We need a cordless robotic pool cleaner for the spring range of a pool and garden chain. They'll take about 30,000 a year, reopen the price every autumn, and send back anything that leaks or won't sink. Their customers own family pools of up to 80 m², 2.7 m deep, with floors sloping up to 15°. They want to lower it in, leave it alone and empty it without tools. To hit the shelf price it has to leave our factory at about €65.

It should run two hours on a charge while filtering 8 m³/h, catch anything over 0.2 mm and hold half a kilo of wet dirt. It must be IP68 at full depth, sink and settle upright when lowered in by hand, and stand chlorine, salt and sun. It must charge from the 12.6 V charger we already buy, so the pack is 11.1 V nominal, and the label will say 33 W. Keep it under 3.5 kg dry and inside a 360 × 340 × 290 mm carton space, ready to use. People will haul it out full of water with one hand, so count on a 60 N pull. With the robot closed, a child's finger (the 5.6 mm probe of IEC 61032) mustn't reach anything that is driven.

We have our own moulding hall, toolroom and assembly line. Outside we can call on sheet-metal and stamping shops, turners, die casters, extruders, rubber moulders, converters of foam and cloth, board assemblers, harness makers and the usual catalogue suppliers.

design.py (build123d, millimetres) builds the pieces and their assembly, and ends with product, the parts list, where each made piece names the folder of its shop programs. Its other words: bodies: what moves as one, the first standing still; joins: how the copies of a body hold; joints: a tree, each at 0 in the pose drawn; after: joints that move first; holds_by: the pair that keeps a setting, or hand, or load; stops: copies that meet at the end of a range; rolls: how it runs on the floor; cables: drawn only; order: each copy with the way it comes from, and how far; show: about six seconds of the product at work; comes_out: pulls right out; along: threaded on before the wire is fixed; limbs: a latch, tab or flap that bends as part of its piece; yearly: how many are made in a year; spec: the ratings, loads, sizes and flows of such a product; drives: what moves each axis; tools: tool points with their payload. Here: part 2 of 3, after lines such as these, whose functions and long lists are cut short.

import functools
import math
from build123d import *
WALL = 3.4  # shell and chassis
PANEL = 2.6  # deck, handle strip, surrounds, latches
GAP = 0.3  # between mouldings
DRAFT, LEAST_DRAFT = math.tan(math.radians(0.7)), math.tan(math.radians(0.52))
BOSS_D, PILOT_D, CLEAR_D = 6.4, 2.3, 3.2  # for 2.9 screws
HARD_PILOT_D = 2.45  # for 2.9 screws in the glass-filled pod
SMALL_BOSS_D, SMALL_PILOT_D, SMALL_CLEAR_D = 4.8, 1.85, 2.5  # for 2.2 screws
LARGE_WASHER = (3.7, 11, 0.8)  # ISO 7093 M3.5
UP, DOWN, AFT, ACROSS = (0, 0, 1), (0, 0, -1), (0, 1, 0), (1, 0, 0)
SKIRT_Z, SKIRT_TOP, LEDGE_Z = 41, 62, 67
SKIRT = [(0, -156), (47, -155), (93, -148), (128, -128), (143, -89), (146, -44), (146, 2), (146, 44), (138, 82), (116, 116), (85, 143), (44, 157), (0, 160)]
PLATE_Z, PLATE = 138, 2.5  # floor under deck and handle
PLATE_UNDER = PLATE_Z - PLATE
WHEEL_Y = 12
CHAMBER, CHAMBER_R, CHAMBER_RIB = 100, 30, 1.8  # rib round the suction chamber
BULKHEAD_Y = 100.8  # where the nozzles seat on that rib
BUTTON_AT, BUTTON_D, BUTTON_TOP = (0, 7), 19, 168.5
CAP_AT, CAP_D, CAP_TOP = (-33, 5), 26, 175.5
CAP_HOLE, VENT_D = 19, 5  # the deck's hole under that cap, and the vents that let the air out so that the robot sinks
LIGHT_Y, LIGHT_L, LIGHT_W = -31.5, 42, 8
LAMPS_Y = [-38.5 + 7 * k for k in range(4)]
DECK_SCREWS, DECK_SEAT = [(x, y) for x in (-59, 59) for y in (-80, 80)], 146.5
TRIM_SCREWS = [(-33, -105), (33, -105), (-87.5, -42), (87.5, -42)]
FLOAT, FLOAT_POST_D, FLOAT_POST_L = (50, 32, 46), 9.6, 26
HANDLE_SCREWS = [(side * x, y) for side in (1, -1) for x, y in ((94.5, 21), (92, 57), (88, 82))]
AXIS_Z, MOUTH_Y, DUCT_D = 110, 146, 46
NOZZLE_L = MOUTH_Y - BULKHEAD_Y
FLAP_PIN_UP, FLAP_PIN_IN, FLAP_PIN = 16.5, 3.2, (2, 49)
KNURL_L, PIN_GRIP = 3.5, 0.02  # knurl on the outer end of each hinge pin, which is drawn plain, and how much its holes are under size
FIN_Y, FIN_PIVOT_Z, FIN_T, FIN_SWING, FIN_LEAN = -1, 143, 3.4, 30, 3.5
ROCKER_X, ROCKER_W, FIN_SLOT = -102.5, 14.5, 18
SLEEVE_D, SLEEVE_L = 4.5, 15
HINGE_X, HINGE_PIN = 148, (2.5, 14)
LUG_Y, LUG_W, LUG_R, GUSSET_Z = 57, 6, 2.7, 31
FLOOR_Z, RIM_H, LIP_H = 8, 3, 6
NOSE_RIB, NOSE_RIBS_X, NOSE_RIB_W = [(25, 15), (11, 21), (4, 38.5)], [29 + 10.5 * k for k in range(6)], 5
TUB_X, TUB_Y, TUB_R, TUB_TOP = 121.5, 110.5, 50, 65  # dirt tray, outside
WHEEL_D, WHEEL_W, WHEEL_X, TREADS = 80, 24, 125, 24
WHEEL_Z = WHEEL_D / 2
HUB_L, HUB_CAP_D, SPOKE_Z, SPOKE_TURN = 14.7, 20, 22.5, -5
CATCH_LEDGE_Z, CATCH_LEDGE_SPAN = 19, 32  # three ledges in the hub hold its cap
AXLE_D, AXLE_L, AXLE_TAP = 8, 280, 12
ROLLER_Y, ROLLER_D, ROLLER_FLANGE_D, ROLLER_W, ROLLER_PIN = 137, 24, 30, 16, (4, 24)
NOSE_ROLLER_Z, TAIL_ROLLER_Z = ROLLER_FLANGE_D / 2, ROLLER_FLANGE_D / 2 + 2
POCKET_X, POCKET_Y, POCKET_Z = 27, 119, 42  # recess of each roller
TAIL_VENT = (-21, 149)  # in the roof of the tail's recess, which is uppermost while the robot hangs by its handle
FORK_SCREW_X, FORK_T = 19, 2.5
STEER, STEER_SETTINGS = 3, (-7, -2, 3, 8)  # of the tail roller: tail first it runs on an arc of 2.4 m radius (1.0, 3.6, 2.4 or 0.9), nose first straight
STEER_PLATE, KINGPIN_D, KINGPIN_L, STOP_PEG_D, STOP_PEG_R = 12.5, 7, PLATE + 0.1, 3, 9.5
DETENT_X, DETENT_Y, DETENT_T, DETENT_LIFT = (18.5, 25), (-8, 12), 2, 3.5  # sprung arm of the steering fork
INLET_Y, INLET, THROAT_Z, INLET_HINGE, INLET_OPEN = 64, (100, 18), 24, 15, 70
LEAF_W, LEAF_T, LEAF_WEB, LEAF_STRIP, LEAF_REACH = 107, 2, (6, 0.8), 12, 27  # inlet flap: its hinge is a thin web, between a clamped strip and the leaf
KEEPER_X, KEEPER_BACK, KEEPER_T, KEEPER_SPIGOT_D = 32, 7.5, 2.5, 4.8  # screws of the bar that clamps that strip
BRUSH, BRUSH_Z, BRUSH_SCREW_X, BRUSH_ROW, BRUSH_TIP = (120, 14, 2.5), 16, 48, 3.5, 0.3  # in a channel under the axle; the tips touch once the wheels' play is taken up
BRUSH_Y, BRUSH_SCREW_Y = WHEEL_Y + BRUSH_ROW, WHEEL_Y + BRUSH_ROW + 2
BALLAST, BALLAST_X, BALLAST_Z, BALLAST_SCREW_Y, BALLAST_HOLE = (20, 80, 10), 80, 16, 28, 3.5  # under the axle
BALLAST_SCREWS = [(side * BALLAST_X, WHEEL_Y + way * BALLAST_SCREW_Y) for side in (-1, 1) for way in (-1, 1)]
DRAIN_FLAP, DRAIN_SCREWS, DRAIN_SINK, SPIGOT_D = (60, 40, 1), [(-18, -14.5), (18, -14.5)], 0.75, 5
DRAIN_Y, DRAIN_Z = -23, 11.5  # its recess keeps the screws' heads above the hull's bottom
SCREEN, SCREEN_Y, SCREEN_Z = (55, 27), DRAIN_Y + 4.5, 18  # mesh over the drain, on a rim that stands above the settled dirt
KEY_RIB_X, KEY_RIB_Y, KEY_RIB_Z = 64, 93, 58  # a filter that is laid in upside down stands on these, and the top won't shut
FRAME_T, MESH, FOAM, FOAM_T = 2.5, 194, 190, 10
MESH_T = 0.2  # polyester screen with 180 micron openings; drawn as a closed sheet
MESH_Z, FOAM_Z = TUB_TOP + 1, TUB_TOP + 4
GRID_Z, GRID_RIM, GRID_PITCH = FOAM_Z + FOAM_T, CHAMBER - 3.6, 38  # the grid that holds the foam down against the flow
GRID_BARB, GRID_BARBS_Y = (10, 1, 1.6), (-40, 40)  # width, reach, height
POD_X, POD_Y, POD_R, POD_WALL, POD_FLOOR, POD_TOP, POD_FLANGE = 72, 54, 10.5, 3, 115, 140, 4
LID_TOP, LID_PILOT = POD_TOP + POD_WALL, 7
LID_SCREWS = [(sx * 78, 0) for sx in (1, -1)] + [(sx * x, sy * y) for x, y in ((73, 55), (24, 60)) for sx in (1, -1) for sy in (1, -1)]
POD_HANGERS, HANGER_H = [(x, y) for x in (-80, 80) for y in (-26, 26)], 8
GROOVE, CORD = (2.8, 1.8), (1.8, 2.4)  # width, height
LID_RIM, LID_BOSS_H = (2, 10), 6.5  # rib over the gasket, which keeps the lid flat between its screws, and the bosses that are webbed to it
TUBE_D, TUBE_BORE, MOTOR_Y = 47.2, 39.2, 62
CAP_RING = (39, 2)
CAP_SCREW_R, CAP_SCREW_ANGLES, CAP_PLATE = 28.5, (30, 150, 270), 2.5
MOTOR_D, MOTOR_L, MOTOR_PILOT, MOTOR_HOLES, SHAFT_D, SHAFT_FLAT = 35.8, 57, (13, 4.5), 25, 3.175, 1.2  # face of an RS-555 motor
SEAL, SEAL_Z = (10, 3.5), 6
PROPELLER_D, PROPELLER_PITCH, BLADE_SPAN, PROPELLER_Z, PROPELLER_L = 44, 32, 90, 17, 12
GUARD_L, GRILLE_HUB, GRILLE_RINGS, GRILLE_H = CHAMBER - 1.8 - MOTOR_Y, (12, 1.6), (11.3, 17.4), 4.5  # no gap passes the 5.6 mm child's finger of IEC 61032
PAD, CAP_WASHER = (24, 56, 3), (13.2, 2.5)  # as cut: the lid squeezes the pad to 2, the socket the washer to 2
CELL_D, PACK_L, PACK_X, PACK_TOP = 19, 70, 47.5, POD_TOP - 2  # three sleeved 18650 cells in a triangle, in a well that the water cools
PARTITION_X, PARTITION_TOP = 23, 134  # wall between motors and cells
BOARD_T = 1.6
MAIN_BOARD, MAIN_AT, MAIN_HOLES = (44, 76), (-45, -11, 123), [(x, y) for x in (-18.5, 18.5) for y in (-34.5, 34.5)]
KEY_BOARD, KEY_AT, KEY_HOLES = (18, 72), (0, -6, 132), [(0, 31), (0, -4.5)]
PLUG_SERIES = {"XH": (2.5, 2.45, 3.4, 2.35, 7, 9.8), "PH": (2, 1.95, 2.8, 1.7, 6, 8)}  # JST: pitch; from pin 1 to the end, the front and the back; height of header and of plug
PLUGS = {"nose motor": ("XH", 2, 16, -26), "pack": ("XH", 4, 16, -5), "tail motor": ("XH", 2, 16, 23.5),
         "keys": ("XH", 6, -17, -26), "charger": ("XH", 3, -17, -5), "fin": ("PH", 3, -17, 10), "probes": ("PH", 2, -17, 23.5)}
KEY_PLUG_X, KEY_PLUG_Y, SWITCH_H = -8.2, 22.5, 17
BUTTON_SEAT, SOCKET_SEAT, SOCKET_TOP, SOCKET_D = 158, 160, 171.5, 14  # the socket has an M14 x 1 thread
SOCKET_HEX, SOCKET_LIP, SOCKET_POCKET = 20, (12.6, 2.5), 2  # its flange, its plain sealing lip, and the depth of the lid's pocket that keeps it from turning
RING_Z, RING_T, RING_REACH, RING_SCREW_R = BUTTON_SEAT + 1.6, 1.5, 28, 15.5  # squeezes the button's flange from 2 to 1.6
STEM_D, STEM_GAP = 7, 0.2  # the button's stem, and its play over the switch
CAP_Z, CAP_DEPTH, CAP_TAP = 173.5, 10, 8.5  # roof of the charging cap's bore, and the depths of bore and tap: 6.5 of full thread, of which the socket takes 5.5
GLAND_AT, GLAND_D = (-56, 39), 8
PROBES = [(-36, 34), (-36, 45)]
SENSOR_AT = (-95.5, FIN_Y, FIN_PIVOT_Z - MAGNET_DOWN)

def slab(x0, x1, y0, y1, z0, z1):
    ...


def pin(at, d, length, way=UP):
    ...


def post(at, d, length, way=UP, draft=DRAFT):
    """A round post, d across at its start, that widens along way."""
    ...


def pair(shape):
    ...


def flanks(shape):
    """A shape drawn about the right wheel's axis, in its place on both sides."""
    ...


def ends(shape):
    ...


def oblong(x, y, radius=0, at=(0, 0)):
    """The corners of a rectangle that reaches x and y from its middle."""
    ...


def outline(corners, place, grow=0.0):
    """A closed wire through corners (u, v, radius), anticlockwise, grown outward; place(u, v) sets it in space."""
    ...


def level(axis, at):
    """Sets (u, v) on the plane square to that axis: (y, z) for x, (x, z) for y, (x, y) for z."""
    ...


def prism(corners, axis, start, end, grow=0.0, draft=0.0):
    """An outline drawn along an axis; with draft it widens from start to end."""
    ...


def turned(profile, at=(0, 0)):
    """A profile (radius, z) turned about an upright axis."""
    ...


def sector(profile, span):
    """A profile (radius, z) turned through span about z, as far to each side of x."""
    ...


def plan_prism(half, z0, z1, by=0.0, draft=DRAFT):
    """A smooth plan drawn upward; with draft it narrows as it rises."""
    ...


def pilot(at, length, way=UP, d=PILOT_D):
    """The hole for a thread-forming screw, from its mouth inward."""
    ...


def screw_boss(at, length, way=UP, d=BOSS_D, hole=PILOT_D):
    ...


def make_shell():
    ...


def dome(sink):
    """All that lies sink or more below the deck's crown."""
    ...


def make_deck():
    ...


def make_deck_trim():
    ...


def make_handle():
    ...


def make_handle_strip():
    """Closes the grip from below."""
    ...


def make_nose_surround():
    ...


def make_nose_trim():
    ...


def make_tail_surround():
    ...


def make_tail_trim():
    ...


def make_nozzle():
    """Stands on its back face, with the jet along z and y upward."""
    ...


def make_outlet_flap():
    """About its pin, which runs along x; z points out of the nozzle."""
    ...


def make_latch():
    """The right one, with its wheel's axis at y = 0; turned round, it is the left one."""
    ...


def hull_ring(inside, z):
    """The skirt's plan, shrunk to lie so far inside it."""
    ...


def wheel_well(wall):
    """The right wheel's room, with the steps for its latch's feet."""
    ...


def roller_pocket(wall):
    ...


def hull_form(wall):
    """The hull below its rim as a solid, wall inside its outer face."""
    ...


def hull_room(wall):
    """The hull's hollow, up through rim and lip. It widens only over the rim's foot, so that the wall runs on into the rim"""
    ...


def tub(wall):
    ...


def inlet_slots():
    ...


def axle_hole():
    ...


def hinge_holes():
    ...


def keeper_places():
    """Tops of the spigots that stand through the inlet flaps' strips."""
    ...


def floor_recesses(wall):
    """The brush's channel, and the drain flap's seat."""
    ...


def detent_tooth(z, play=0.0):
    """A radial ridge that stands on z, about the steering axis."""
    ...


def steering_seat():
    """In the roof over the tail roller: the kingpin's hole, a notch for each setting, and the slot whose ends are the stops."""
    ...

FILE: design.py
def latch_lug(y):
    """Eye, arm and gusset; the gusset's edge clears the foot of the open latch."""
    arm = [(139, SKIRT_Z - LUG_R, 0), (HINGE_X, SKIRT_Z - LUG_R, 0), (HINGE_X, SKIRT_Z, 0), (139, SKIRT_Z, 0)]
    toe, low = HINGE_X - 1.3, SKIRT_Z - LUG_R
    gusset = prism([(130, GUSSET_Z, 0), (toe - low + GUSSET_Z, GUSSET_Z, 3), (toe + 0.5, low + 0.5, 0), (130, low + 0.5, 0)], "y", y - LUG_W / 2, y + LUG_W / 2)
    gusset &= prism(oblong(20, WALL / 2, 0, (140, y)), "z", SKIRT_Z, GUSSET_Z - 1, 0, -LEAST_DRAFT)
    lug = prism(arm, "y", y - LUG_W / 2, y + LUG_W / 2).fuse(pin((HINGE_X, y - LUG_W / 2, SKIRT_Z), 2 * LUG_R, LUG_W, AFT))
    return flanks(lug) + [side.cut(hull_room(WALL / 2)) for side in flanks(gusset)]


@functools.cache
def make_chassis():
    floor = FLOOR_Z + WALL
    drain_screws = [(x, DRAIN_Y + y, DRAIN_Z) for x, y in DRAIN_SCREWS]
    with BuildPart() as room:
        add(hull_room(WALL))
        add([*flanks(wheel_well(PANEL)), *ends(roller_pocket(PLATE)), *floor_recesses(PANEL)], mode=Mode.SUBTRACT)
    with BuildPart() as ribs:
        add(Solid.make_loft([hull_ring(*row) for row in NOSE_RIB], ruled=True))
        add(Compound([rib for x in NOSE_RIBS_X for rib in pair(prism([(x - NOSE_RIB_W / 2 + 0.8, 10, 0), (x + NOSE_RIB_W / 2 - 0.8, 10, 0), (x + NOSE_RIB_W / 2 - 0.2, 42, 0), (x - NOSE_RIB_W / 2 + 0.2, 42, 0)], "y", -170, -110))]), mode=Mode.INTERSECT)
    with BuildPart() as chassis:
        add(hull_form(0))
        add(plan_prism(SKIRT, SKIRT_Z - RIM_H, SKIRT_Z, 0.8, 0))  # rim, on which the shell stands
        add(ribs.part)
        add(plan_prism(SKIRT, SKIRT_Z - 1, SKIRT_Z + LIP_H, WALL + 0.4))  # lip inside the skirt
        add([*flanks(wheel_well(0)), *flanks(slab(TUB_X, 160, -67, 67, SKIRT_Z, 70)), *ends(roller_pocket(0)), *floor_recesses(0)], mode=Mode.SUBTRACT)
        add(room.part.fuse(*flanks(slab(TUB_X - 5, 160, -65, 65, SKIRT_Z, 70))), mode=Mode.SUBTRACT)
        # dirt tray, with the ribs that refuse an upturned filter
        under_floor = slab(-150, 150, -150, 150, -1, SKIRT_Z - 5).cut(hull_form(WALL / 2))
        add(tub(0).cut(tub(PANEL), *flanks(wheel_well(0))).cut(under_floor))
        key_rib = prism(oblong(0.7, (TUB_Y - 1.5 - KEY_RIB_Y) / 2, 0, (KEY_RIB_X, (TUB_Y - 1.5 + KEY_RIB_Y) / 2)), "z", KEY_RIB_Z, floor - 1, 0, LEAST_DRAFT)
        add([rib.cut(under_floor) for side in pair(key_rib) for rib in ends(side)])
        add(flanks(post((TUB_X + 3.2, 0, WHEEL_Z), 13, 4.5, (-1, 0, 0))))
        add([*latch_lug(-LUG_Y), *latch_lug(LUG_Y)])
        # throats of the inlets; beside each a rib and two bosses carry the flap's strip
        add(ends(prism(oblong(INLET[0] / 2, INLET[1] / 2, 3, (0, INLET_Y)), "z", THROAT_Z, floor - 1, PANEL, DRAFT)))
        add(ends(prism(oblong(LEAF_W / 2, 1.1, 0, (0, INLET_Y + INLET_HINGE + LEAF_WEB[0] / 2 + 1.1)), "z", THROAT_Z, floor - 1, 0, DRAFT)))
        add([post((x, y, THROAT_Z), BOSS_D, THROAT_Z - floor + 1, DOWN).fuse(pin((x, y, z), KEEPER_SPIGOT_D, LEAF_T, DOWN)) for x, y, z in keeper_places()])
        add([pilot(at, 12, DOWN) for at in keeper_places()], mode=Mode.SUBTRACT)
        # drain: a spigot for each washer to bear on, and the rim of the screen
        add([pin(at, SPIGOT_D, DRAIN_SINK + 1) for at in drain_screws])
        screen = oblong(SCREEN[0] / 2, SCREEN[1] / 2, 4, (0, SCREEN_Y))
        add(prism(screen, "z", SCREEN_Z, DRAIN_Z + 2, 0, DRAFT).cut(prism(screen, "z", SCREEN_Z, DRAIN_Z + 2, -2.5, -DRAFT)))
        # bosses for brush, drain flap, nose fork and ballast
        blind = [(side * BRUSH_SCREW_X, BRUSH_SCREW_Y, BRUSH_Z) for side in (-1, 1)] + drain_screws + [(side * FORK_SCREW_X, -ROLLER_Y, POCKET_Z) for side in (-1, 1)]
        add([post((x, y, z + 11.5), BOSS_D, 10, DOWN) for x, y, z in blind])
        add([pilot(at, 10) for at in blind], mode=Mode.SUBTRACT)
        seats = [(x, y, BALLAST_Z) for x, y in BALLAST_SCREWS]
        add([post(at, BOSS_D, BALLAST_Z - floor + 1, DOWN) for at in seats])
        add([pilot(at, 6.5, DOWN) for at in seats], mode=Mode.SUBTRACT)
        add([*inlet_slots(), axle_hole(), *hinge_holes(), *steering_seat(), post((*TAIL_VENT, POCKET_Z), VENT_D, PLATE)], mode=Mode.SUBTRACT)
        with BuildSketch(Plane.XY.offset(FLOOR_Z - 1)):  # drain grille, and holes that flood the ends
            with Locations((0, SCREEN_Y)), GridLocations(4.5, 0, 11, 1):
                SlotOverall(SCREEN[1] - 7, 2.2, rotation=90)
            with GridLocations(70, 2 * TUB_Y + 7, 2, 2):
                Circle(2.5)
        extrude(amount=WALL + 5, mode=Mode.SUBTRACT)
    return chassis.part


def spoke(grow):
    """The outline of one bowed spoke."""
    points = [Vector(5.6, 0).rotate(Axis.Z, 10), Vector(22, 0).rotate(Axis.Z, 36), Vector(36.5, 0).rotate(Axis.Z, 27)]
    arc = Edge.make_three_point_arc(*points)
    centre, radius = arc.arc_center, arc.radius
    sides = [[centre + (p - centre) * (1 + side * grow / radius) for p in points] for side in (1, -1)]
    return Wire([Edge.make_three_point_arc(*sides[0]), Edge.make_line(sides[0][2], sides[1][2]), Edge.make_three_point_arc(*sides[1][::-1]), Edge.make_line(sides[1][0], sides[0][0])])


def between_spokes(shape):
    return [shape.rotate(Axis.Z, SPOKE_TURN + 60 + 120 * k) for k in range(3)]


def hub_windows():
    """Through the floor of the screw's cup, up to each ledge, for the steel that forms its underside."""
    return between_spokes(sector([(7, HUB_L - 3), (8.75, HUB_L - 3), (8.65, CATCH_LEDGE_Z), (7.1, CATCH_LEDGE_Z)], CATCH_LEDGE_SPAN + 6))


@functools.cache
def make_wheel():
    """Its inner face is at z = 0."""
    r = WHEEL_D / 2
    with BuildPart() as wheel:
        add(turned([(r - 4.6, 0), (r - 1.6, 0), (r - 1.9, WHEEL_W - 1.5), (r - 3, WHEEL_W), (r - 4.9, WHEEL_W), (r - 4.9, SPOKE_Z)]))  # rim
        tread = Solid.make_loft([outline(oblong(1.3, 3.4, 0, (r - 1.3, 0)), level("z", 0)), outline(oblong(1.15, 3.1, 0, (r - 1.45, 0)), level("z", WHEEL_W - 3)), outline(oblong(0.6, 2.8, 0, (r - 2, 0)), level("z", WHEEL_W - 1.6))], ruled=True)
        with PolarLocations(0, TREADS):
            add(tread)
        one = Solid.make_loft([spoke(1.3).translate((0, 0, 3)), spoke(1.7).translate((0, 0, SPOKE_Z))], ruled=True)
        with PolarLocations(0, 3, SPOKE_TURN):  # three pairs of spokes
            add([one, one.mirror(Plane.XZ)])
        add(turned([(0, 0), (6.6, 0), (6.8, HUB_L - 2.2), (10.3, HUB_L - 2.2), (10.5, SPOKE_Z), (0, SPOKE_Z)]))
        # bore, and the cup of the screw with the ledges for the hub cap
        add(turned([(0, 0), (AXLE_D / 2 + 0.7, 0), (AXLE_D / 2 + 0.24, 0.6), (AXLE_D / 2 + 0.1, HUB_L), (8.5, HUB_L), (8.6, SPOKE_Z), (0, SPOKE_Z)]), mode=Mode.SUBTRACT)
        add(between_spokes(sector([(8.05, CATCH_LEDGE_Z), (9, CATCH_LEDGE_Z), (9, SPOKE_Z), (8.55, SPOKE_Z), (8.08, SPOKE_Z - 1)], CATCH_LEDGE_SPAN)))
        add(hub_windows(), mode=Mode.SUBTRACT)
    return wheel.part


def make_hub_cap():
    """In its wheel's frame."""
    r = HUB_CAP_D / 2
    with BuildPart() as cap:
        add(turned([(6.8, 17.3), (7.8, 17.3), (8.45, 18.2), (8.45, CATCH_LEDGE_Z - 0.05), (8, CATCH_LEDGE_Z - 0.05), (8, SPOKE_Z), (r, SPOKE_Z), (r, SPOKE_Z + 1.2), (r - 1, SPOKE_Z + 2), (0, SPOKE_Z + 2.4), (0, SPOKE_Z + 0.4), (6.7, SPOKE_Z + 0.2)]))
    return cap.part


def make_axle():
    with BuildPart() as axle:
        Cylinder(AXLE_D / 2, AXLE_L)
        chamfer(axle.edges().filter_by(GeomType.CIRCLE), 0.5)
        bore = turned([(0, AXLE_L / 2), (2, AXLE_L / 2), (2, AXLE_L / 2 - AXLE_TAP), (1.65, AXLE_L / 2 - AXLE_TAP), (1.65, AXLE_L / 2 - AXLE_TAP - 3), (0, AXLE_L / 2 - AXLE_TAP - 3.6)])  # M4
        add([bore, bore.mirror(Plane.XY)], mode=Mode.SUBTRACT)
    return axle.part


def make_roller():
    """Its flange's outer face is at z = 0. It runs on that flange, which tracks like a keel."""
    r, bore = ROLLER_D / 2, ROLLER_PIN[0] / 2 + 0.2
    with BuildPart() as roller:
        add(turned([(bore, 0), (ROLLER_FLANGE_D / 2, 0), (ROLLER_FLANGE_D / 2, 1.7), (ROLLER_FLANGE_D / 2 - 0.5, 2.2), (r + 0.1, 2.2), (r - 0.1, ROLLER_W - 0.6), (r - 0.7, ROLLER_W), (r - 2, ROLLER_W), (r - 2.2, 2.2), (bore + 2.2, 2.2), (bore + 2, ROLLER_W), (bore, ROLLER_W), (bore - 0.08, ROLLER_W / 2)]))
    return roller.part


def fork_pin_hole():
    return pin((-60, 0, 0), ROLLER_PIN[0] - PIN_GRIP, 120, ACROSS)


def fork_cheeks(top):
    """Down from a fork's plate, whose upper face is at top."""
    inner = ROLLER_W / 2 + 0.5
    cheek = prism([(5, -5, 4), (7, top - 1, 0), (-7, top - 1, 0), (-5, -5, 4)], "x", inner - 1, inner + 5)
    return pair((cheek & prism([(inner + 0.1, -6, 0), (inner + 3.1, -6, 0), (inner + 3.45, top, 0), (inner - 0.25, top, 0)], "y", -8, 8)).cut(fork_pin_hole()))


def make_fork():
    """At the nose, about its roller's axis, which runs along x."""
    top = POCKET_Z - NOSE_ROLLER_Z
    with BuildPart() as fork:
        add(prism(oblong(FORK_SCREW_X + 5, 7, 3), "z", top - FORK_T, top))
        add(fork_cheeks(top))
        add(pair(pin((FORK_SCREW_X, 0, top - FORK_T), CLEAR_D, FORK_T)), mode=Mode.SUBTRACT)
    return fork.part


def make_steering_fork():
    """At the tail, about its roller's axis. It turns on a kingpin."""
    top, half = POCKET_Z - TAIL_ROLLER_Z, STEER_PLATE
    (x0, x1), (root, tip) = DETENT_X, DETENT_Y
    with BuildPart() as fork:
        add(prism([(x1, -half, 3), (x1, tip, 1), (x0, tip, 1), (x0, root, 1.5), (half + 1.5, root, 1.5), (half + 1.5, half, 3), (-half, half, 3), (-half, -half, 3)], "z", top - FORK_T, top))
        add(slab(x0 - 1, x1 + 1, root + 1.5, tip + 1, top - FORK_T, top - DETENT_T), mode=Mode.SUBTRACT)
        add(fork_cheeks(top))
        add([pin((0, 0, top), KINGPIN_D, KINGPIN_L), post((0, 0, top - 1), BOSS_D, 7, DOWN, -DRAFT), pin((0, -STOP_PEG_R, top), STOP_PEG_D, 2), detent_tooth(top)])
        add(pilot((0, 0, top + KINGPIN_L), 9.5, DOWN), mode=Mode.SUBTRACT)
    return fork.part


def make_roller_pin():
    return dowel(*ROLLER_PIN)


def make_latch_pin():
    return dowel(*HINGE_PIN)


def make_flap_pin():
    return dowel(*FLAP_PIN)


def make_inlet_flap():
    """The middle of its web's underside is the origin, and the leaf points along -y. The web springs it shut with 4 N mm a radian,
    five times what its weight can do."""
    half, (web, thin) = LEAF_W / 2, LEAF_WEB
    section = [(-LEAF_REACH, -0.3, 0), (-web / 2, 0, 0), (LEAF_STRIP, 0, 0), (LEAF_STRIP, LEAF_T, 0), (web / 2, LEAF_T, 0), (web / 2, thin, 0.6), (-web / 2, thin, 0.6), (-web / 2, LEAF_T, 0), (-LEAF_REACH, LEAF_T, 0)]
    with BuildPart() as flap:
        add(prism(section, "x", -half - 1, half + 1))
        add(prism(oblong(half, LEAF_REACH, 4), "z", -1, LEAF_T + 1), mode=Mode.INTERSECT)
        add(pair(pin((KEEPER_X, KEEPER_BACK, 0), KEEPER_SPIGOT_D + 0.2, LEAF_T)), mode=Mode.SUBTRACT)
    return flap.part


def keeper_underside():
    """(y, z) from the keeper's back edge, over its clamping bead, and up the face on which the open leaf lies."""
    edge, axis = LEAF_WEB[0] / 2, Vector(0, LEAF_WEB[1] / 2)
    stop = [axis + Vector(-along, LEAF_T - axis.Y).rotate(Axis.Z, -INLET_OPEN) for along in (4.5, LEAF_REACH - 3)]
    return [(LEAF_STRIP, LEAF_T), (edge + 1.7, LEAF_T), (edge + 1.5, LEAF_T - 0.3), (edge + 0.3, LEAF_T - 0.3), *[(p.X, p.Y) for p in stop]]


def make_flap_keeper():
    """In its inlet flap's frame: it clamps the strip, and stops the leaf short of upright.."""
    under, top = keeper_underside(), LEAF_T + KEEPER_T
    (y, z), lean = under[-1], 1 / math.tan(math.radians(INLET_OPEN))
    back = [(y + 2.2, z), (y + 2.2 + (z - top) * lean, top), (LEAF_STRIP, top)]
    with BuildPart() as keeper:
        add(prism([(*corner, 0) for corner in (under + back)[::-1]], "x", -LEAF_W / 2 - 1, LEAF_W / 2 + 1))
        add(prism(oblong(LEAF_W / 2, 20), "z", 0, 30, 0, -DRAFT), mode=Mode.INTERSECT)
        add(pair(pin((KEEPER_X, KEEPER_BACK, LEAF_T), CLEAR_D, KEEPER_T)), mode=Mode.SUBTRACT)
    return keeper.part


def make_drain_screen():
    """The filter's cloth, solvent-bonded to its rim."""
    with BuildPart() as screen:
        with BuildSketch():
            RectangleRounded(*SCREEN, 4)
        extrude(amount=MESH_T)
    return screen.part


def make_drain_flap():
    """Suction holds it on the grille."""
    with BuildPart() as flap:
        with BuildSketch():
            RectangleRounded(*DRAIN_FLAP[:2], 4)
            with Locations(*DRAIN_SCREWS):
                Circle(SPIGOT_D / 2 + 0.25, mode=Mode.SUBTRACT)
        extrude(amount=DRAIN_FLAP[2])
    return flap.part


def make_ballast():
    """Low in the tray: with the floats it puts the centre of mass 8 below that of buoyancy, so the robot sinks wheels down.."""
    with BuildPart() as bar:
        Box(*BALLAST, align=(Align.CENTER, Align.CENTER, Align.MIN))
        with GridLocations(0, 2 * BALLAST_SCREW_Y, 1, 2):
            Cylinder(BALLAST_HOLE / 2, 3 * BALLAST[2], mode=Mode.SUBTRACT)
    return bar.part


# ======== filter and floats

def make_mesh():
    with BuildPart() as mesh:
        with BuildSketch():
            RectangleRounded(MESH, MESH, CHAMBER_R - 3)
        extrude(amount=MESH_T)
    return mesh.part


def barb_windows():
    """In the right side of the wall round the foam."""
    wide, reach, high = GRID_BARB
    return [slab(GRID_RIM - 1, TUB_X, y - wide / 2 - 0.8, y + wide / 2 + 0.8, GRID_Z - 0.2, GRID_Z + high + 0.1) for y in GRID_BARBS_Y]


def frame_form():
    top, opening = TUB_TOP + FRAME_T, MESH / 2 - 4
    with BuildPart() as frame:
        add(prism(oblong(TUB_X + 0.5, TUB_Y + 0.5, TUB_R), "z", TUB_TOP, top))
        rim = oblong(TUB_X, TUB_Y, TUB_R)  # lip inside the tray
        add(prism(rim, "z", TUB_TOP, TUB_TOP - 5, -PANEL - GAP, -0.02).cut(prism(rim, "z", TUB_TOP, TUB_TOP - 5, -PANEL - GAP - 1.8, 0.02)))
        wall = oblong(CHAMBER, CHAMBER, CHAMBER_R)  # wall round the foam, inside the shell's rib
        add(prism(wall, "z", top, GRID_Z + 4.5, -1.5, -0.015).cut(prism(wall, "z", top, GRID_Z + 4.5, -3.5, 0.015)))
        add([side for window in barb_windows() for side in pair(window)], mode=Mode.SUBTRACT)
        add(prism(oblong(opening, opening, CHAMBER_R - 7), "z", TUB_TOP, top), mode=Mode.SUBTRACT)
        with BuildSketch(Plane.XY.offset(MESH_Z + MESH_T)):  # bars that back the mesh
            with GridLocations(opening / 2, 0, 3, 1):
                Rectangle(3, 2 * opening + 3)
            with GridLocations(0, opening / 2, 1, 3):
                Rectangle(2 * opening + 3, 3)
        extrude(amount=FOAM_Z - MESH_Z - MESH_T)
    return frame.part


def make_filter_frame():
    """The mesh's underside is at z = 0."""
    with BuildPart() as frame:
        add(frame_form().translate((0, 0, -MESH_Z)))
        add(make_mesh(), mode=Mode.SUBTRACT)
    return frame.part


def make_foam():
    with BuildPart() as foam:
        with BuildSketch():
            RectangleRounded(FOAM, FOAM, CHAMBER_R - 5)
        extrude(amount=FOAM_T)
    return foam.part


def make_foam_grid():
    """Snaps into the frame's wall over the foam. Its bars along y are deep; those across pass under the pumps."""
    rim, (wide, reach, high) = oblong(GRID_RIM, GRID_RIM, CHAMBER_R - 3.6), GRID_BARB
    with BuildPart() as grid:
        add(prism(rim, "z", GRID_Z, GRID_Z + 5, 0, -DRAFT))
        add([prism(rim, "z", GRID_Z + 1.5, GRID_Z + 5, -2, DRAFT), prism(rim, "z", GRID_Z, GRID_Z + 1.5, -6)], mode=Mode.SUBTRACT)
        add([prism(oblong(1, GRID_RIM - 0.8, 0, (GRID_PITCH * (k - 1.5), 0)), "z", GRID_Z, GRID_Z + 8, 0, -DRAFT) for k in range(4)])
        with BuildSketch(Plane.XY.offset(GRID_Z)):
            with GridLocations(0, GRID_PITCH, 1, 5):
                Rectangle(2 * GRID_RIM - 3, 2)
        extrude(amount=2.4)
        barb = [(GRID_RIM - 0.5, GRID_Z, 0), (GRID_RIM, GRID_Z, 0), (GRID_RIM + reach, GRID_Z + high - 0.3, 0), (GRID_RIM + reach, GRID_Z + high, 0), (GRID_RIM - 0.5, GRID_Z + high, 0)]
        add([side for y in GRID_BARBS_Y for side in pair(prism(barb, "y", y - wide / 2, y + wide / 2))])
    return grid.part


def make_float():
    """Hangs from z = 0, pushed on its post."""
    with BuildPart() as block:
        add(prism(oblong(FLOAT[0] / 2, FLOAT[1] / 2, 7), "z", 0, -FLOAT[2], 0, -0.018))
        fillet(block.faces().sort_by(Axis.Z)[0].edges(), 3)
        add(post((0, 0, 0), FLOAT_POST_D, FLOAT_POST_L + 2, DOWN, -0.018), mode=Mode.SUBTRACT)
    return block.part


# ======== pod

CAP_SCREWS = [(CAP_SCREW_R * math.cos(math.radians(a)), CAP_SCREW_R * math.sin(math.radians(a))) for a in CAP_SCREW_ANGLES]
RING_ANGLES = (0, 120, 240)
RING_SCREWS = [(RING_SCREW_R * math.cos(math.radians(a)), RING_SCREW_R * math.sin(math.radians(a))) for a in RING_ANGLES]
RING = [(RING_REACH * math.cos(math.radians(a)), RING_REACH * math.sin(math.radians(a)), 8.5) for a in RING_ANGLES]
RING_BORE = BUTTON_D + 0.6
POD = oblong(POD_X, POD_Y, POD_R)


def pack_outline(x, top):
    """The corners of a triangle, point down, that is rounded to the three cells."""
    r = CELL_D / 2
    half = r * (1 + math.sqrt(3))
    return [(x, top - half * math.sqrt(3), r), (x + half, top, r), (x - half, top, r)]


def pod_room(grow):
    """The pod's hollow: a bay to each side of the motors' trough, and in the right one the pack's well."""
    r = TUBE_D / 2 - POD_WALL + grow
    bays = prism(POD, "z", POD_TOP + grow / 2, POD_FLOOR + POD_WALL - grow, grow - POD_WALL, -LEAST_DRAFT)
    trough = prism([(r, AXIS_Z - r, r - 0.1), (r + 0.1, POD_FLOOR + 4, 0), (-r - 0.1, POD_FLOOR + 4, 0), (-r, AXIS_Z - r, r - 0.1)], "y", -POD_Y + POD_WALL + 0.3 - grow, POD_Y - POD_WALL - 0.3 + grow)
    well = prism(pack_outline(PACK_X, PACK_TOP), "y", -PACK_L, PACK_L, grow) & prism(oblong(40, PACK_L / 2 + 0.5, 0, (PACK_X, 0)), "z", 90, POD_FLOOR + POD_WALL + 1 - grow, grow, LEAST_DRAFT)
    return bays.fuse(trough, well)


def motor_bore():
    """At the tail end: the motor's bore, the seat of the cap's O-ring, and the cap's screw holes."""
    seat = TUBE_BORE / 2 + 0.75 * CAP_RING[1]
    bore = turned([(0, POD_Y - 4), (TUBE_BORE / 2, POD_Y - 4), (TUBE_BORE / 2 + 0.1, MOTOR_Y - 3), (seat, MOTOR_Y - 3), (seat, MOTOR_Y - 0.5), (seat + 0.3, MOTOR_Y), (0, MOTOR_Y)])
    return [bore.rotate(Axis.X, -90).translate((0, 0, AXIS_Z)), *[pilot((x, MOTOR_Y, AXIS_Z + z), 9.2, (0, -1, 0), HARD_PILOT_D) for x, z in CAP_SCREWS]]


def lid_lobes(z, height, web=BOSS_D, taper=0):
    """For the lid's screws, webbed to the wall."""
    with BuildPart() as lobes:
        with BuildSketch(Plane.XY.offset(z)):
            for x, y in LID_SCREWS:
                wall = Vector(max(min(x, POD_X - 5), 5 - POD_X), max(min(y, POD_Y - 5), 5 - POD_Y))
                SlotCenterPoint(tuple((Vector(x, y) + wall) / 2)[:2], (x, y), web)
        extrude(amount=height, taper=taper)
    return lobes.part


def seal_ring(width, z0, z1):
    return prism(POD, "z", z0, z1, 0.3 + width / 2).cut(prism(POD, "z", z0, z1, 0.3 - width / 2))


@functools.cache
def make_pod_case():
    floor = POD_FLOOR + POD_WALL
    with BuildPart() as case:
        add(pod_room(POD_WALL) & slab(-90, 90, -70, 70, 70, POD_TOP))
        add(prism(POD, "z", PLATE_UNDER - 0.7, POD_TOP, POD_FLANGE))
        add(lid_lobes(POD_TOP - LID_PILOT - 1.2, LID_PILOT + 1.2))
        with BuildSketch(Plane.XY.offset(PLATE_UNDER - POD_WALL)):  # ears
            with Locations(*[(math.copysign(POD_X + 3, x), y) for x, y in POD_HANGERS]):
                RectangleRounded(19, 9, 2)
        extrude(amount=POD_WALL)
        add(ends(post((0, MOTOR_Y, AXIS_Z), TUBE_D - 0.4, MOTOR_Y - POD_Y + 2, (0, -1, 0))))
        for x, z in CAP_SCREWS:
            add(ends(post((x, MOTOR_Y, AXIS_Z + z), BOSS_D, MOTOR_Y - POD_Y + (1.5 if z > 0 else 1), (0, -1, 0))))
        add(ends(prism(oblong(1.3, 2, 0, (0, AXIS_Z - TUBE_D / 2 - 0.8)), "y", POD_Y - 1, MOTOR_Y)))
        add([pod_room(0), seal_ring(GROOVE[0], POD_TOP - GROOVE[1], POD_TOP)], mode=Mode.SUBTRACT)
        add([cut for bore in motor_bore() for cut in ends(bore)], mode=Mode.SUBTRACT)
        # bosses of the main board, and the wall between motors and cells
        bosses = [(MAIN_AT[0] + x, MAIN_AT[1] + y, MAIN_AT[2]) for x, y in MAIN_HOLES]
        add([post(at, SMALL_BOSS_D, MAIN_AT[2] - floor + 1, DOWN) for at in bosses])
        add([pilot(at, 5.7, DOWN, SMALL_PILOT_D) for at in bosses], mode=Mode.SUBTRACT)
        add(prism(oblong(0.8, POD_Y - 2.2, 0, (PARTITION_X, 0)), "z", PARTITION_TOP, floor - 1, 0, DRAFT))
        add([pilot((x, y, POD_TOP), LID_PILOT, DOWN, HARD_PILOT_D) for x, y in LID_SCREWS], mode=Mode.SUBTRACT)
        add([pin((x, y, PLATE_UNDER), CLEAR_D, POD_WALL, DOWN) for x, y in POD_HANGERS], mode=Mode.SUBTRACT)
        add([pin((*at, POD_FLOOR - 1), d, POD_WALL + 2) for at, d in ((GLAND_AT, GLAND_D + 0.2), (PROBES[0], CLEAR_D), (PROBES[1], CLEAR_D))], mode=Mode.SUBTRACT)
    return case.part


def make_pod_gasket():
    """As moulded, 50 Shore A: the lid squeezes it by a quarter into its groove, and gives 0.1 between its screws."""
    with BuildPart() as gasket:
        add(seal_ring(CORD[0], 0, CORD[1]))
        fillet(gasket.faces().sort_by(Axis.Z)[-1].edges(), 0.7)
    return gasket.part


def lid_towers(wall):
    """For the button, and for the socket with room for a 17 mm box spanner."""
    low = POD_TOP + 1 - wall
    button = [(0, low), (12.2 - wall, low), (12 - wall, BUTTON_SEAT - wall), (8.25 - wall, BUTTON_SEAT - wall), (8.15 - wall, BUTTON_SEAT + 4.5 + wall), (0, BUTTON_SEAT + 4.5 + wall)]
    socket = [(0, low), (15.7 - wall, low), (15.5 - wall, SOCKET_SEAT - wall), (0, SOCKET_SEAT - wall)]
    return [turned(button, BUTTON_AT), turned(socket, CAP_AT)]


@functools.cache
def make_pod_lid():
    with BuildPart() as lid:
        add(prism(POD, "z", POD_TOP, LID_TOP, POD_FLANGE))
        add(lid_lobes(POD_TOP, POD_WALL, taper=1))
        add(lid_towers(0))
        add(prism(oblong(1.8, BOSS_D / 2, 0, LID_SCREWS[-1]), "z", POD_TOP, LID_TOP))  # land for the gate
        web = prism(oblong(1.5, 0.8, 0, (RING_SCREW_R - 3, 0)), "z", BUTTON_SEAT, LID_TOP - 1, 0, DRAFT)
        boss = post((RING_SCREW_R, 0, RING_Z), SMALL_BOSS_D, RING_Z - LID_TOP + 1, DOWN).fuse(web).cut(pilot((RING_SCREW_R, 0, RING_Z), RING_Z - LID_TOP - 2, DOWN, SMALL_PILOT_D))
        add([boss.rotate(Axis.Z, angle).translate((*BUTTON_AT, 0)) for angle in RING_ANGLES])  # for the button's ring
        add([post((x, y, POD_TOP + LID_BOSS_H), BOSS_D - 0.4, LID_BOSS_H - 1, DOWN) for x, y in LID_SCREWS])
        add(lid_lobes(POD_TOP + 1, LID_BOSS_H - 1, POD_WALL + 0.2, taper=1))
        thick, high = LID_RIM
        add(prism(POD, "z", LID_TOP + high, LID_TOP - 1, 0.3 + thick / 2, DRAFT).cut(prism(POD, "z", LID_TOP + high, LID_TOP - 1, 0.3 - thick / 2, -DRAFT)))
        add([rib for y in (-30, 30) for rib in pair(prism(oblong(28, 0.7, 0, (POD_X - 28, y)), "z", LID_TOP + 4, LID_TOP - 1, 0, 0.02))])  # ribs against the water's pressure
        with BuildSketch(Plane.XY.offset(SOCKET_SEAT)):  # pocket for the socket's hexagon
            with Locations(CAP_AT):
                Circle(SOCKET_HEX / 2 + 3.3)
                RegularPolygon(SOCKET_HEX / 2 + 0.1, 6, major_radius=False, rotation=30, mode=Mode.SUBTRACT)
        extrude(amount=SOCKET_POCKET)
        add([*lid_towers(2), pin((*CAP_AT, SOCKET_SEAT - 3), SOCKET_D + 0.2, 4)], mode=Mode.SUBTRACT)
        top = KEY_AT[2] + BOARD_T
        add([screw_boss((KEY_AT[0] + x, KEY_AT[1] + y, top), POD_TOP - top, d=SMALL_BOSS_D, hole=SMALL_PILOT_D) for x, y in KEY_HOLES])
        add([post((x, y, POD_TOP), CLEAR_D, LID_BOSS_H) for x, y in LID_SCREWS], mode=Mode.SUBTRACT)
    return lid.part

def make_button():
    """Stretched over its tower; the ring squeezes its flange on the tower's shoulder."""
    r, top, tip = BUTTON_D / 2, BUTTON_TOP - BUTTON_SEAT, KEY_AT[2] + BOARD_T + SWITCH_H + STEM_GAP - BUTTON_SEAT
    with BuildPart() as button:
        add(turned([(8, 0), (12, 0), (12, 2), (r, 2), (r, top - 0.8), (r - 0.8, top - 0.2), (0, top), (0, tip), (STEM_D / 2 - 0.3, tip), (STEM_D / 2, top - 1.6), (8, top - 1.6)]))
        with BuildSketch(Plane.XY.offset(top - 0.4)):  # a ring in its face, that the finger finds
            Circle(4.2)
            Circle(3, mode=Mode.SUBTRACT)
        extrude(amount=1, mode=Mode.SUBTRACT)
    return button.part


def make_button_ring():
    with BuildPart() as clamp:
        add(prism(RING, "z", 0, RING_T))
        with BuildSketch():
            Circle(RING_BORE / 2)
            with Locations(*RING_SCREWS):
                Circle(SMALL_CLEAR_D / 2)
        extrude(amount=RING_T, mode=Mode.SUBTRACT)
    return clamp.part


@functools.cache
def make_light_guide():
    with BuildPart() as guide:
        with BuildSketch(Plane.XY.offset(160)):
            with Locations((0, LIGHT_Y)):
                SlotOverall(LIGHT_L - 0.4, LIGHT_W - 0.4, rotation=90)
        extrude(amount=15)
        add(dome(0).cut(dome(PANEL + 0.5)), mode=Mode.INTERSECT)
        add(prism(oblong(LIGHT_W / 2 + 2, LIGHT_L / 2 + 2, 5, (0, LIGHT_Y)), "z", 160, 175) & dome(PANEL).cut(dome(PANEL + 1.3)))  # flange under the deck
        add([post((0, y, LID_TOP + GAP), 3, BUTTON_TOP - 2 - LID_TOP) for y in LAMPS_Y])  # a pipe over each lamp
    return guide.part


def make_charging_cap(tapped=True):
    """The roof of its bore is at z = 0; M14 x 1 inside."""
    r, top, core, skirt = CAP_D / 2, CAP_TOP - CAP_Z - 0.1, SOCKET_D / 2 - 0.5, -5.3
    with BuildPart() as cap:
        add(turned([(core + 0.09, -CAP_DEPTH), (8.9, -CAP_DEPTH), (9, -1.8), (r - 2.1, -1.8), (r - 2, skirt), (r, skirt), (r - 0.1, -0.6), (r - 1, 0.5), (7, top), (0, top), (0, 0), (core, 0)]))
        with BuildSketch(Plane.XY.offset(top - 0.3)):  # raised ring and bar
            Circle(6.3)
            Circle(4.9, mode=Mode.SUBTRACT)
            SlotOverall(8, 1.6, rotation=-25)
        extrude(amount=1)
        add(turned([(9.4, top), (9.4, 0.75), (10.4, 0.4), (10.4, top)]), mode=Mode.SUBTRACT)  # ring in its crown
        if tapped:  # a moulder would unscrew a threaded core; tapped after moulding
            add(pin((0, 0, -CAP_DEPTH), SOCKET_D, CAP_TAP), mode=Mode.SUBTRACT)
    return cap.part


def make_cap_washer():
    with BuildPart() as washer:
        Cylinder(CAP_WASHER[0] / 2, CAP_WASHER[1], align=(Align.CENTER, Align.CENTER, Align.MAX))
    return washer.part


def make_battery_pad():
    with BuildPart() as pad:
        with BuildSketch():
            RectangleRounded(*PAD[:2], 3)
        extrude(amount=PAD[2])
    return pad.part


def lugs(z, height):
    """Three ears for the screws of motor cap and guard."""
    with BuildPart() as ears:
        with BuildSketch(Plane.XY.offset(z)):
            with PolarLocations(CAP_SCREW_R - 3, 3, CAP_SCREW_ANGLES[0]):
                RectangleRounded(12.6, 6.6, 1.7)
            with Locations(*CAP_SCREWS):
                Circle(CLEAR_D / 2, mode=Mode.SUBTRACT)
        extrude(amount=height)
    return ears.part


def make_motor_cap():
    """The motor's face is at z = 0, and its shaft points along z."""
    boss, seal, tip = MOTOR_PILOT[0] / 2 + 0.05, SEAL[0] / 2, SEAL_Z + 2 * SEAL[1] + 0.5
    with BuildPart() as cap:
        add(turned([(18.2, -6), (19, -6), (19.5, -5.3), (19.5, 0), (TUBE_D / 2, 0), (TUBE_D / 2, CAP_PLATE), (boss + 2, CAP_PLATE), (boss + 1.9, SEAL_Z + 0.5), (seal + 2.1, SEAL_Z + 1.5), (seal + 2, tip),
                    (seal + 0.4, tip), (seal - 0.12, tip - 0.5), (seal - 0.12, SEAL_Z), (2.2, SEAL_Z), (2.2, MOTOR_PILOT[1] + 0.1), (boss, MOTOR_PILOT[1] + 0.1), (boss, 0), (18.1, 0)]))
        add(lugs(0, CAP_PLATE))
        add(pair(pin((MOTOR_HOLES / 2, 0, 0), CLEAR_D, CAP_PLATE)), mode=Mode.SUBTRACT)
    return cap.part


def blade_section(angle, r0, r1, under, over):
    """A radial cut through a blade, so far under and over its helical middle at the root and at the tip."""
    z = PROPELLER_Z + PROPELLER_L / 2 + angle * PROPELLER_PITCH / 360
    corners = [(r0, z - under[0]), (r1, z - under[1]), (r1, z + over[1]), (r0, z + over[0])]
    return Wire.make_polygon([Vector(r, 0, h).rotate(Axis.Z, angle) for r, h in corners])


def shaft_outline(play, z):
    """The shaft's section at its flat."""
    r, flat = SHAFT_D / 2 + play, SHAFT_FLAT + play
    left, right = [(side * math.sqrt(r * r - flat * flat), flat, z) for side in (-1, 1)]
    return Wire([Edge.make_three_point_arc(left, (0, -r, z), right), Edge.make_line(right, left)])


@functools.cache
def make_propeller():
    """In the motor cap's frame."""
    r, half = PROPELLER_D / 2, BLADE_SPAN / 2
    with BuildPart() as blade:
        add(Solid.make_loft([blade_section(half * k / 3, 3.5, r + 1, (1.3, 0.65), (1.3, 0.65)) for k in range(-3, 4)]))
        with BuildSketch(Plane.XY.offset(PROPELLER_Z - 1)):  # rounded tips
            Circle(r)
            with Locations((r / 2 + 0.5, 0)):
                Ellipse(r / 2 + 3, r * 0.62, mode=Mode.INTERSECT)
        extrude(amount=PROPELLER_L + 2, mode=Mode.INTERSECT)
    with BuildPart() as propeller:
        add(post((0, 0, PROPELLER_Z), 9.5, PROPELLER_L, UP, -DRAFT))
        with PolarLocations(0, 3):
            add(blade.part)
        add(Solid.make_loft([shaft_outline(0.01, PROPELLER_Z), shaft_outline(0.13, PROPELLER_Z + PROPELLER_L)], ruled=True), mode=Mode.SUBTRACT)
    return propeller.part


def guard_hollow():
    return turned([(0, 0), (25.6, 0), (25.35, PROPELLER_Z + 1), (0, PROPELLER_Z + 1)])


def make_guard():
    """In the motor cap's frame: a slotted cage, the duct round the propeller, and a grille that keeps fingers out of it."""
    r, duct, base = DUCT_D / 2, PROPELLER_Z + 1, CAP_PLATE + 2
    # a slim bar passes inside each screw's head, where a finger could else get in
    side = [(24.1, CAP_PLATE), (26.2, CAP_PLATE), (26.2, base), (25.5, base), (25.35, duct + 1), (23.9, duct + 1)]
    slim = prism([(*corner, 0) for corner in side], "y", -1, 1) & prism(oblong(2, 0.6, 0, (25, 0)), "z", CAP_PLATE - 1, duct + 2, 0, DRAFT)
    bar = Solid.make_loft([outline(oblong(1.8, 1.3, 0, (26.4, 0)), level("z", base)), outline(oblong(1.45, 1.05, 0, (26.05, 0)), level("z", duct)), outline(oblong(0.9, 0.95, 0, (25.5, 0)), level("z", duct + 6))], ruled=True)
    with BuildPart() as guard:
        add(pin((0, 0, CAP_PLATE), 56.8, 2))
        add(lugs(CAP_PLATE, 2))
        add([bar.rotate(Axis.Z, screw + 15 * k) for screw in CAP_SCREW_ANGLES for k in range(1, 8)])
        add([guard_hollow(), *[pin((x, y, CAP_PLATE), CLEAR_D, 2) for x, y in CAP_SCREWS]], mode=Mode.SUBTRACT)
        add(turned([(r + 1.2, duct), (r + 2.3, duct), (r + 2.1, GUARD_L), (r, GUARD_L), (r + 0.2, duct + 2)]))
        add([slim.rotate(Axis.Z, screw) for screw in CAP_SCREW_ANGLES])
        low, spoke_l = GUARD_L - GRILLE_H, r + 1 - (GRILLE_HUB[0] / 2 - 1.5)
        add([turned([(mid - 0.55, low), (mid + 0.55, low), (mid + 0.65, GUARD_L), (mid - 0.65, GUARD_L)]) for mid in GRILLE_RINGS])
        add(pin((0, 0, GUARD_L), *GRILLE_HUB, DOWN))
        with PolarLocations(0, 3, 90):
            add(prism(oblong(spoke_l / 2, 0.8, 0, (r + 1 - spoke_l / 2, 0)), "z", GUARD_L, low, 0, -0.025))
    return guard.part


def board(size, holes):
    with BuildPart() as bare:
        with BuildSketch():
            RectangleRounded(*size, 3)
            with Locations(*holes):
                Circle(SMALL_CLEAR_D / 2, mode=Mode.SUBTRACT)
        extrude(amount=BOARD_T)
    return bare.part


def make_main_board():
    return board(MAIN_BOARD, MAIN_HOLES)


def make_key_board():
    return board(KEY_BOARD, KEY_HOLES)


# ======== bought parts

def screw(d, length, head_d, head_h, point):
    with BuildPart() as part:
        add(turned([(0, -length), (0.1 * d if point > d / 2 else 0.38 * d, -length), (d / 2, point - length), (d / 2, 0), (head_d / 2, 0), (head_d / 2, 0.55 * head_h), (0.32 * head_d, head_h), (0, head_h)]))
        with BuildSketch(Plane.XY.offset(head_h)):
            Rectangle(0.5 * head_d, 0.13 * head_d)
            Rectangle(0.13 * head_d, 0.5 * head_d)
        extrude(amount=-0.6 * head_h, mode=Mode.SUBTRACT)
    return part.part


def tapping_screw(d, length):
    return screw(d, length, round(1.9 * d, 1), round(0.83 * d, 1), 0.8 * d)


def washer(bore, outside, thick):
    with BuildPart() as part:
        add(turned([(bore / 2, 0), (outside / 2, 0), (outside / 2, thick), (bore / 2, thick)]))
    return part.part


def nut(bore, across, height):
    with BuildPart() as part:
        with BuildSketch():
            RegularPolygon(across / 2, 6, major_radius=False)
            Circle(bore / 2, mode=Mode.SUBTRACT)
        extrude(amount=height)
    return part.part


def make_lock_nut():
    with BuildPart() as part:
        add(nut(3, 5.5, 2.4))
        add(turned([(1.5, 2.4), (2.6, 2.4), (2.6, 3.5), (2.2, 4), (1.5, 4)]))
    return part.part


def dowel(d, length):
    with BuildPart() as part:
        Cylinder(d / 2, length, align=(Align.CENTER, Align.CENTER, Align.MIN))
        chamfer(part.edges().filter_by(GeomType.CIRCLE), min(d / 10, length / 8))
    return part.part


def o_ring(bore, cord):
    with BuildPart() as part:
        Torus((bore + cord) / 2, cord / 2)
    return part.part


def make_motor():
    with BuildPart() as motor:
        add(turned([(0, -MOTOR_L - 3), (6.5, -MOTOR_L - 3), (6.5, -MOTOR_L), (MOTOR_D / 2 - 0.5, -MOTOR_L), (MOTOR_D / 2 - 0.5, 7 - MOTOR_L), (MOTOR_D / 2, 7 - MOTOR_L), (MOTOR_D / 2, -0.9), (MOTOR_D / 2 - 0.9, 0),
                    (MOTOR_PILOT[0] / 2, 0), (MOTOR_PILOT[0] / 2, MOTOR_PILOT[1]), (SHAFT_D / 2 + 0.02, MOTOR_PILOT[1]), (SHAFT_D / 2 + 0.02, -5.5), (0, -5.5)]))
        add(pair(slab(11.6, 12, -1.8, 1.8, -MOTOR_L - 3.5, -MOTOR_L)))  # terminals
        add(pair(pin((MOTOR_HOLES / 2, 0, 0), 3, 4, DOWN)), mode=Mode.SUBTRACT)  # M3
    return motor.part


def make_motor_shaft():
    """With a flat for the propeller, and M3 at its end."""
    neck = PROPELLER_Z + PROPELLER_L - 0.5
    with BuildPart() as shaft:
        add(turned([(0, -5.4), (SHAFT_D / 2, -5.4), (SHAFT_D / 2, neck), (1.5, neck), (1.5, neck + 5.2), (1.2, neck + 5.5), (0, neck + 5.5)]))
        add(slab(-2, 2, SHAFT_FLAT, 3, PROPELLER_Z, neck + 6), mode=Mode.SUBTRACT)
    return shaft.part


def make_shaft_seal():
    r, outside, width = SHAFT_D / 2, SEAL[0] / 2, SEAL[1]
    with BuildPart() as seal:
        add(turned([(r + 0.7, 0), (outside, 0), (outside, width), (outside - 0.9, width), (outside - 0.9, 1), (r + 1.3, 1), (r + 1.3, width - 0.3), (r + 0.7, width - 0.3), (r, 0.72 * width)]))
    return seal.part


def make_battery():
    """Cells, protection board and sleeve as one block with its top at z = 0."""
    with BuildPart() as pack:
        add(prism(pack_outline(0, 0), "y", -PACK_L / 2, PACK_L / 2))
    return pack.part


def make_socket():
    """Its hexagon flange's underside is at z = 0, with a groove for the O-ring; two pins in a keyed well."""
    r, top, (lip, lip_h) = SOCKET_D / 2, SOCKET_TOP - SOCKET_SEAT, SOCKET_LIP
    with BuildPart() as socket:
        with BuildSketch():
            RegularPolygon(SOCKET_HEX / 2, 6, major_radius=False, rotation=30)
        extrude(amount=2.4)
        Cylinder(r + 2, 2.2, mode=Mode.SUBTRACT)
        add(turned([(0, -7), (r, -7), (r, top - lip_h), (lip / 2, top - lip_h), (lip / 2, top), (5, top), (5, 3), (0, 3)]))
        add([slab(-1, 1, 3.8, 5.2, 3, top - 0.5), *pair(pin((2, 0, -11), 1.5, top + 9))])
    return socket.part


def make_gland():
    """Its sealing face is at z = 0, its thread points along z."""
    with BuildPart() as gland:
        add(nut(3.2, 11, 3.5).translate((0, 0, -3.5)))
        add(turned([(1.6, 7), (GLAND_D / 2, 7), (GLAND_D / 2, -4), (5.3, -4), (5.3, -11), (3.2, -14), (1.6, -14)]))
    return gland.part


def make_fin_sensor():
    """A potted Hall switch with a screw tab; the tab's top is at z = 0 and its hole at the origin."""
    x, y, z = Vector(SENSOR_AT) - Vector(-HANDLE_SCREWS[0][0], HANDLE_SCREWS[0][1], PLATE_UNDER)
    with BuildPart() as sensor:
        add(slab(x - 2.5, x + 4.5, y - 3, 4, -2.5, 0))
        add(slab(x - 2.5, x + 2.5, y - 3, y + 3, z - 4, 0))
        Cylinder(CLEAR_D / 2, 6, mode=Mode.SUBTRACT)
    return sensor.part


def make_brush():
    """Its back is at z = 0. Its 13 mm bristles buckle under less than 1 N, so they carry none of the robot."""
    length, width, back = BRUSH
    with BuildPart() as brush:
        add(prism(oblong(length / 2, width / 2, 2), "z", -back, 0))
        add([post((x, -BRUSH_ROW, -2), 2.6, BRUSH_Z - 2 - BRUSH_TIP, DOWN, 0.06) for x in range(-54, 55, 6)])
        add(pair(pin((BRUSH_SCREW_X, BRUSH_SCREW_Y - BRUSH_Y, 0), CLEAR_D, back, DOWN)), mode=Mode.SUBTRACT)
    return brush.part


def plug(series, ways):
    """A keyed JST header with its plug in it; pin 1 is at the origin."""
    pitch, end, front, back, header, height = PLUG_SERIES[series]
    with BuildPart() as part:
        add(slab(-end, pitch * (ways - 1) + end, -front, back, 0, header))
        add(slab(0.85 - end, pitch * (ways - 1) + end - 0.85, 0.9 - front, back - 0.75, header, height))
    return part.part


def make_key_plug():
    """A flat JST SH header with its plug in it; its mouth is at x = 0."""
    with BuildPart() as part:
        add([slab(0, 4.3, -4, 4, 0, 2.9), slab(-2, 0, -3.5, 3.5, 0.3, 2.7)])
    return part.part


def make_switch():
    with BuildPart() as switch:
        Box(6, 6, 3.5, align=(Align.CENTER, Align.CENTER, Align.MIN))
        Cylinder(1.75, SWITCH_H, align=(Align.CENTER, Align.CENTER, Align.MIN))
    return switch.part


def make_solder_tag():
    with BuildPart() as tag:
        with BuildSketch():
            Circle(3.2)
            with Locations((4.5, 0)):
                SlotOverall(9, 3)
            Circle(1.6, mode=Mode.SUBTRACT)
        extrude(amount=0.5)
    return tag.part


# ======== places

def facing(at, way, x_dir=None):
    """A place whose z points along way."""
    return Plane(at, x_dir=x_dir, z_dir=way).location


HALF_TURNS = [Location(), Rot(0, 0, 180)]
SIDES = [facing((side * WHEEL_X, WHEEL_Y, WHEEL_Z), (side, 0, 0), (0, side, 0)) for side in (1, -1)]
LATCHES = [Pos(0, WHEEL_Y) * turn for turn in HALF_TURNS]
PUMPS = [turn * facing((0, -MOTOR_Y, AXIS_Z), (0, -1, 0), ACROSS) for turn in HALF_TURNS]
NOZZLES = [turn * facing((0, -BULKHEAD_Y, AXIS_Z), (0, -1, 0), ACROSS) for turn in HALF_TURNS]
FLAPS = [nozzle * Pos(0, FLAP_PIN_UP, NOZZLE_L - FLAP_PIN_IN) for nozzle in NOZZLES]
ROLLERS = [Pos(0, -ROLLER_Y, NOSE_ROLLER_Z), Pos(0, ROLLER_Y, TAIL_ROLLER_Z) * Rot(0, 0, STEER)]
ROLLER_AXES = [tuple(Plane(at).x_dir) for at in ROLLERS]
INLETS = [turn * Pos(0, INLET_Y + INLET_HINGE, THROAT_Z) for turn in HALF_TURNS]
FIN = Pos(ROCKER_X, FIN_Y, FIN_PIVOT_Z) * Rot(FIN_LEAN, 0, 0)
OUTWARD = facing((0, 0, 0), (-1, 0, 0))
OVER = Rot(180, 0, 0)
POD_BED = POD_FLOOR + POD_WALL
SLEEVE_END = GAP - SLEEVE_L
SENSOR_SCREW = (-HANDLE_SCREWS[0][0], HANDLE_SCREWS[0][1])
MAIN_TOP = MAIN_AT[2] + BOARD_T


def plugs(*kind):
    """Those of one series and number of ways, in their places."""
    return [Pos(MAIN_AT[0] + x, MAIN_AT[1] + y, MAIN_TOP) * Rot(0, 0, 90) * plug(*kind) for series, ways, x, y in PLUGS.values() if (series, ways) == kind]


if __name__ == "__main__":
    short_screw, long_screw, small_screw = tapping_screw(2.9, 9.5), tapping_screw(2.9, 13), tapping_screw(2.2, 6.5)
    large_washer = washer(*LARGE_WASHER)
    assembly = Compound(children=[
        Location() * make_chassis(),  # Chassis-1
        Pos(0, WHEEL_Y, WHEEL_Z) * Rot(0, 90, 0) * make_axle(),  # Axle-1
        *[side * make_wheel() for side in SIDES],  # Wheel
        *[side * make_hub_cap() for side in SIDES],  # Hub cap
        *[side * Pos(0, 0, AXLE_L / 2 - WHEEL_X) * washer(4.3, 12, 1) for side in SIDES],  # Wheel washer
        *[side * Pos(0, 0, AXLE_L / 2 - WHEEL_X + 1) * screw(4, 10, 8, 3.1, 0.5) for side in SIDES],  # Wheel screw
        ROLLERS[0] * make_fork(),  # Fork-1
        ROLLERS[1] * make_steering_fork(),  # Steering fork-1
        Pos(0, ROLLER_Y, POCKET_Z + KINGPIN_L) * large_washer,  # Kingpin washer-1
        Pos(0, ROLLER_Y, POCKET_Z + KINGPIN_L + LARGE_WASHER[2]) * short_screw,  # Kingpin screw-1
        *[at * Pos(-ROLLER_W / 2, 0, 0) * Rot(0, 90, 0) * make_roller() for at in ROLLERS],  # Roller
        *[at * Pos(-ROLLER_PIN[1] / 2, 0, 0) * Rot(0, 90, 0) * make_roller_pin() for at in ROLLERS],  # Roller pin
        *[Pos(x, -ROLLER_Y, POCKET_Z - FORK_T) * OVER * short_screw for x in (-FORK_SCREW_X, FORK_SCREW_X)],  # Fork screw
        *[at * make_inlet_flap() for at in INLETS],  # Inlet flap
        *[at * make_flap_keeper() for at in INLETS],  # Flap keeper
        *[Pos(x, y, z + KEEPER_T) * short_screw for x, y, z in keeper_places()],  # Keeper screw
        Pos(0, SCREEN_Y, SCREEN_Z) * make_drain_screen(),  # Drain screen-1
        Pos(0, DRAIN_Y, DRAIN_Z + DRAIN_SINK - DRAIN_FLAP[2]) * make_drain_flap(),  # Drain flap-1
        *[Pos(x, DRAIN_Y + y, DRAIN_Z) * OVER * large_washer for x, y in DRAIN_SCREWS],  # Drain washer
        *[Pos(x, DRAIN_Y + y, DRAIN_Z - LARGE_WASHER[2]) * OVER * short_screw for x, y in DRAIN_SCREWS],  # Drain screw
        Pos(0, BRUSH_Y, BRUSH_Z) * make_brush(),  # Brush-1
        *[Pos(x, BRUSH_SCREW_Y, BRUSH_Z - BRUSH[2]) * OVER * short_screw for x in (-BRUSH_SCREW_X, BRUSH_SCREW_X)],  # Brush screw
        *[Pos(x, WHEEL_Y, BALLAST_Z) * make_ballast() for x in (-BALLAST_X, BALLAST_X)],  # Ballast
        *[Pos(x, y, BALLAST_Z + BALLAST[2]) * tapping_screw(2.9, 16) for x, y in BALLAST_SCREWS],  # Ballast screw
        *[at * make_latch() for at in LATCHES],  # Latch
        *[at * facing((HINGE_X, way * (LUG_Y - HINGE_PIN[1] / 2), SKIRT_Z), (0, way, 0)) * make_latch_pin() for at in LATCHES for way in (-1, 1)],  # Latch pin
        Pos(0, 0, MESH_Z) * make_filter_frame(),  # Filter frame-1
        Pos(0, 0, MESH_Z) * make_mesh(),  # Mesh-1
        Pos(0, 0, FOAM_Z) * make_foam(),  # Foam filter-1
        Location() * make_foam_grid(),  # Foam grid-1
        Location() * make_shell(),  # Shell-1
        Location() * make_deck(),  # Deck-1
        Location() * make_deck_trim(),  # Deck trim-1
        Location() * make_light_guide(),  # Light guide-1
        Location() * make_handle(),  # Handle-1
        Location() * make_handle_strip(),  # Handle strip-1
        *[Pos(x, y, DECK_SEAT - PLATE) * OVER * short_screw for x, y in DECK_SCREWS],  # Deck screw
        *[Pos(x, y, PLATE_UNDER) * OVER * short_screw for x, y in TRIM_SCREWS + HANDLE_SCREWS if (x, y) != SENSOR_SCREW],  # Cover screw
        *[Pos(x, y, PLATE_UNDER) * make_float() for x, y in DECK_SCREWS],  # Float
        Location() * make_nose_surround(),  # Nose surround-1
        Location() * make_nose_trim(),  # Nose trim-1
        Location() * make_tail_surround(),  # Tail surround-1
        Location() * make_tail_trim(),  # Tail trim-1
        *[at * make_nozzle() for at in NOZZLES],  # Nozzle
        *[at * make_outlet_flap() for at in FLAPS],  # Outlet flap
        *[at * Pos(-FLAP_PIN[1] / 2, 0, 0) * Rot(0, 90, 0) * make_flap_pin() for at in FLAPS],  # Flap pin
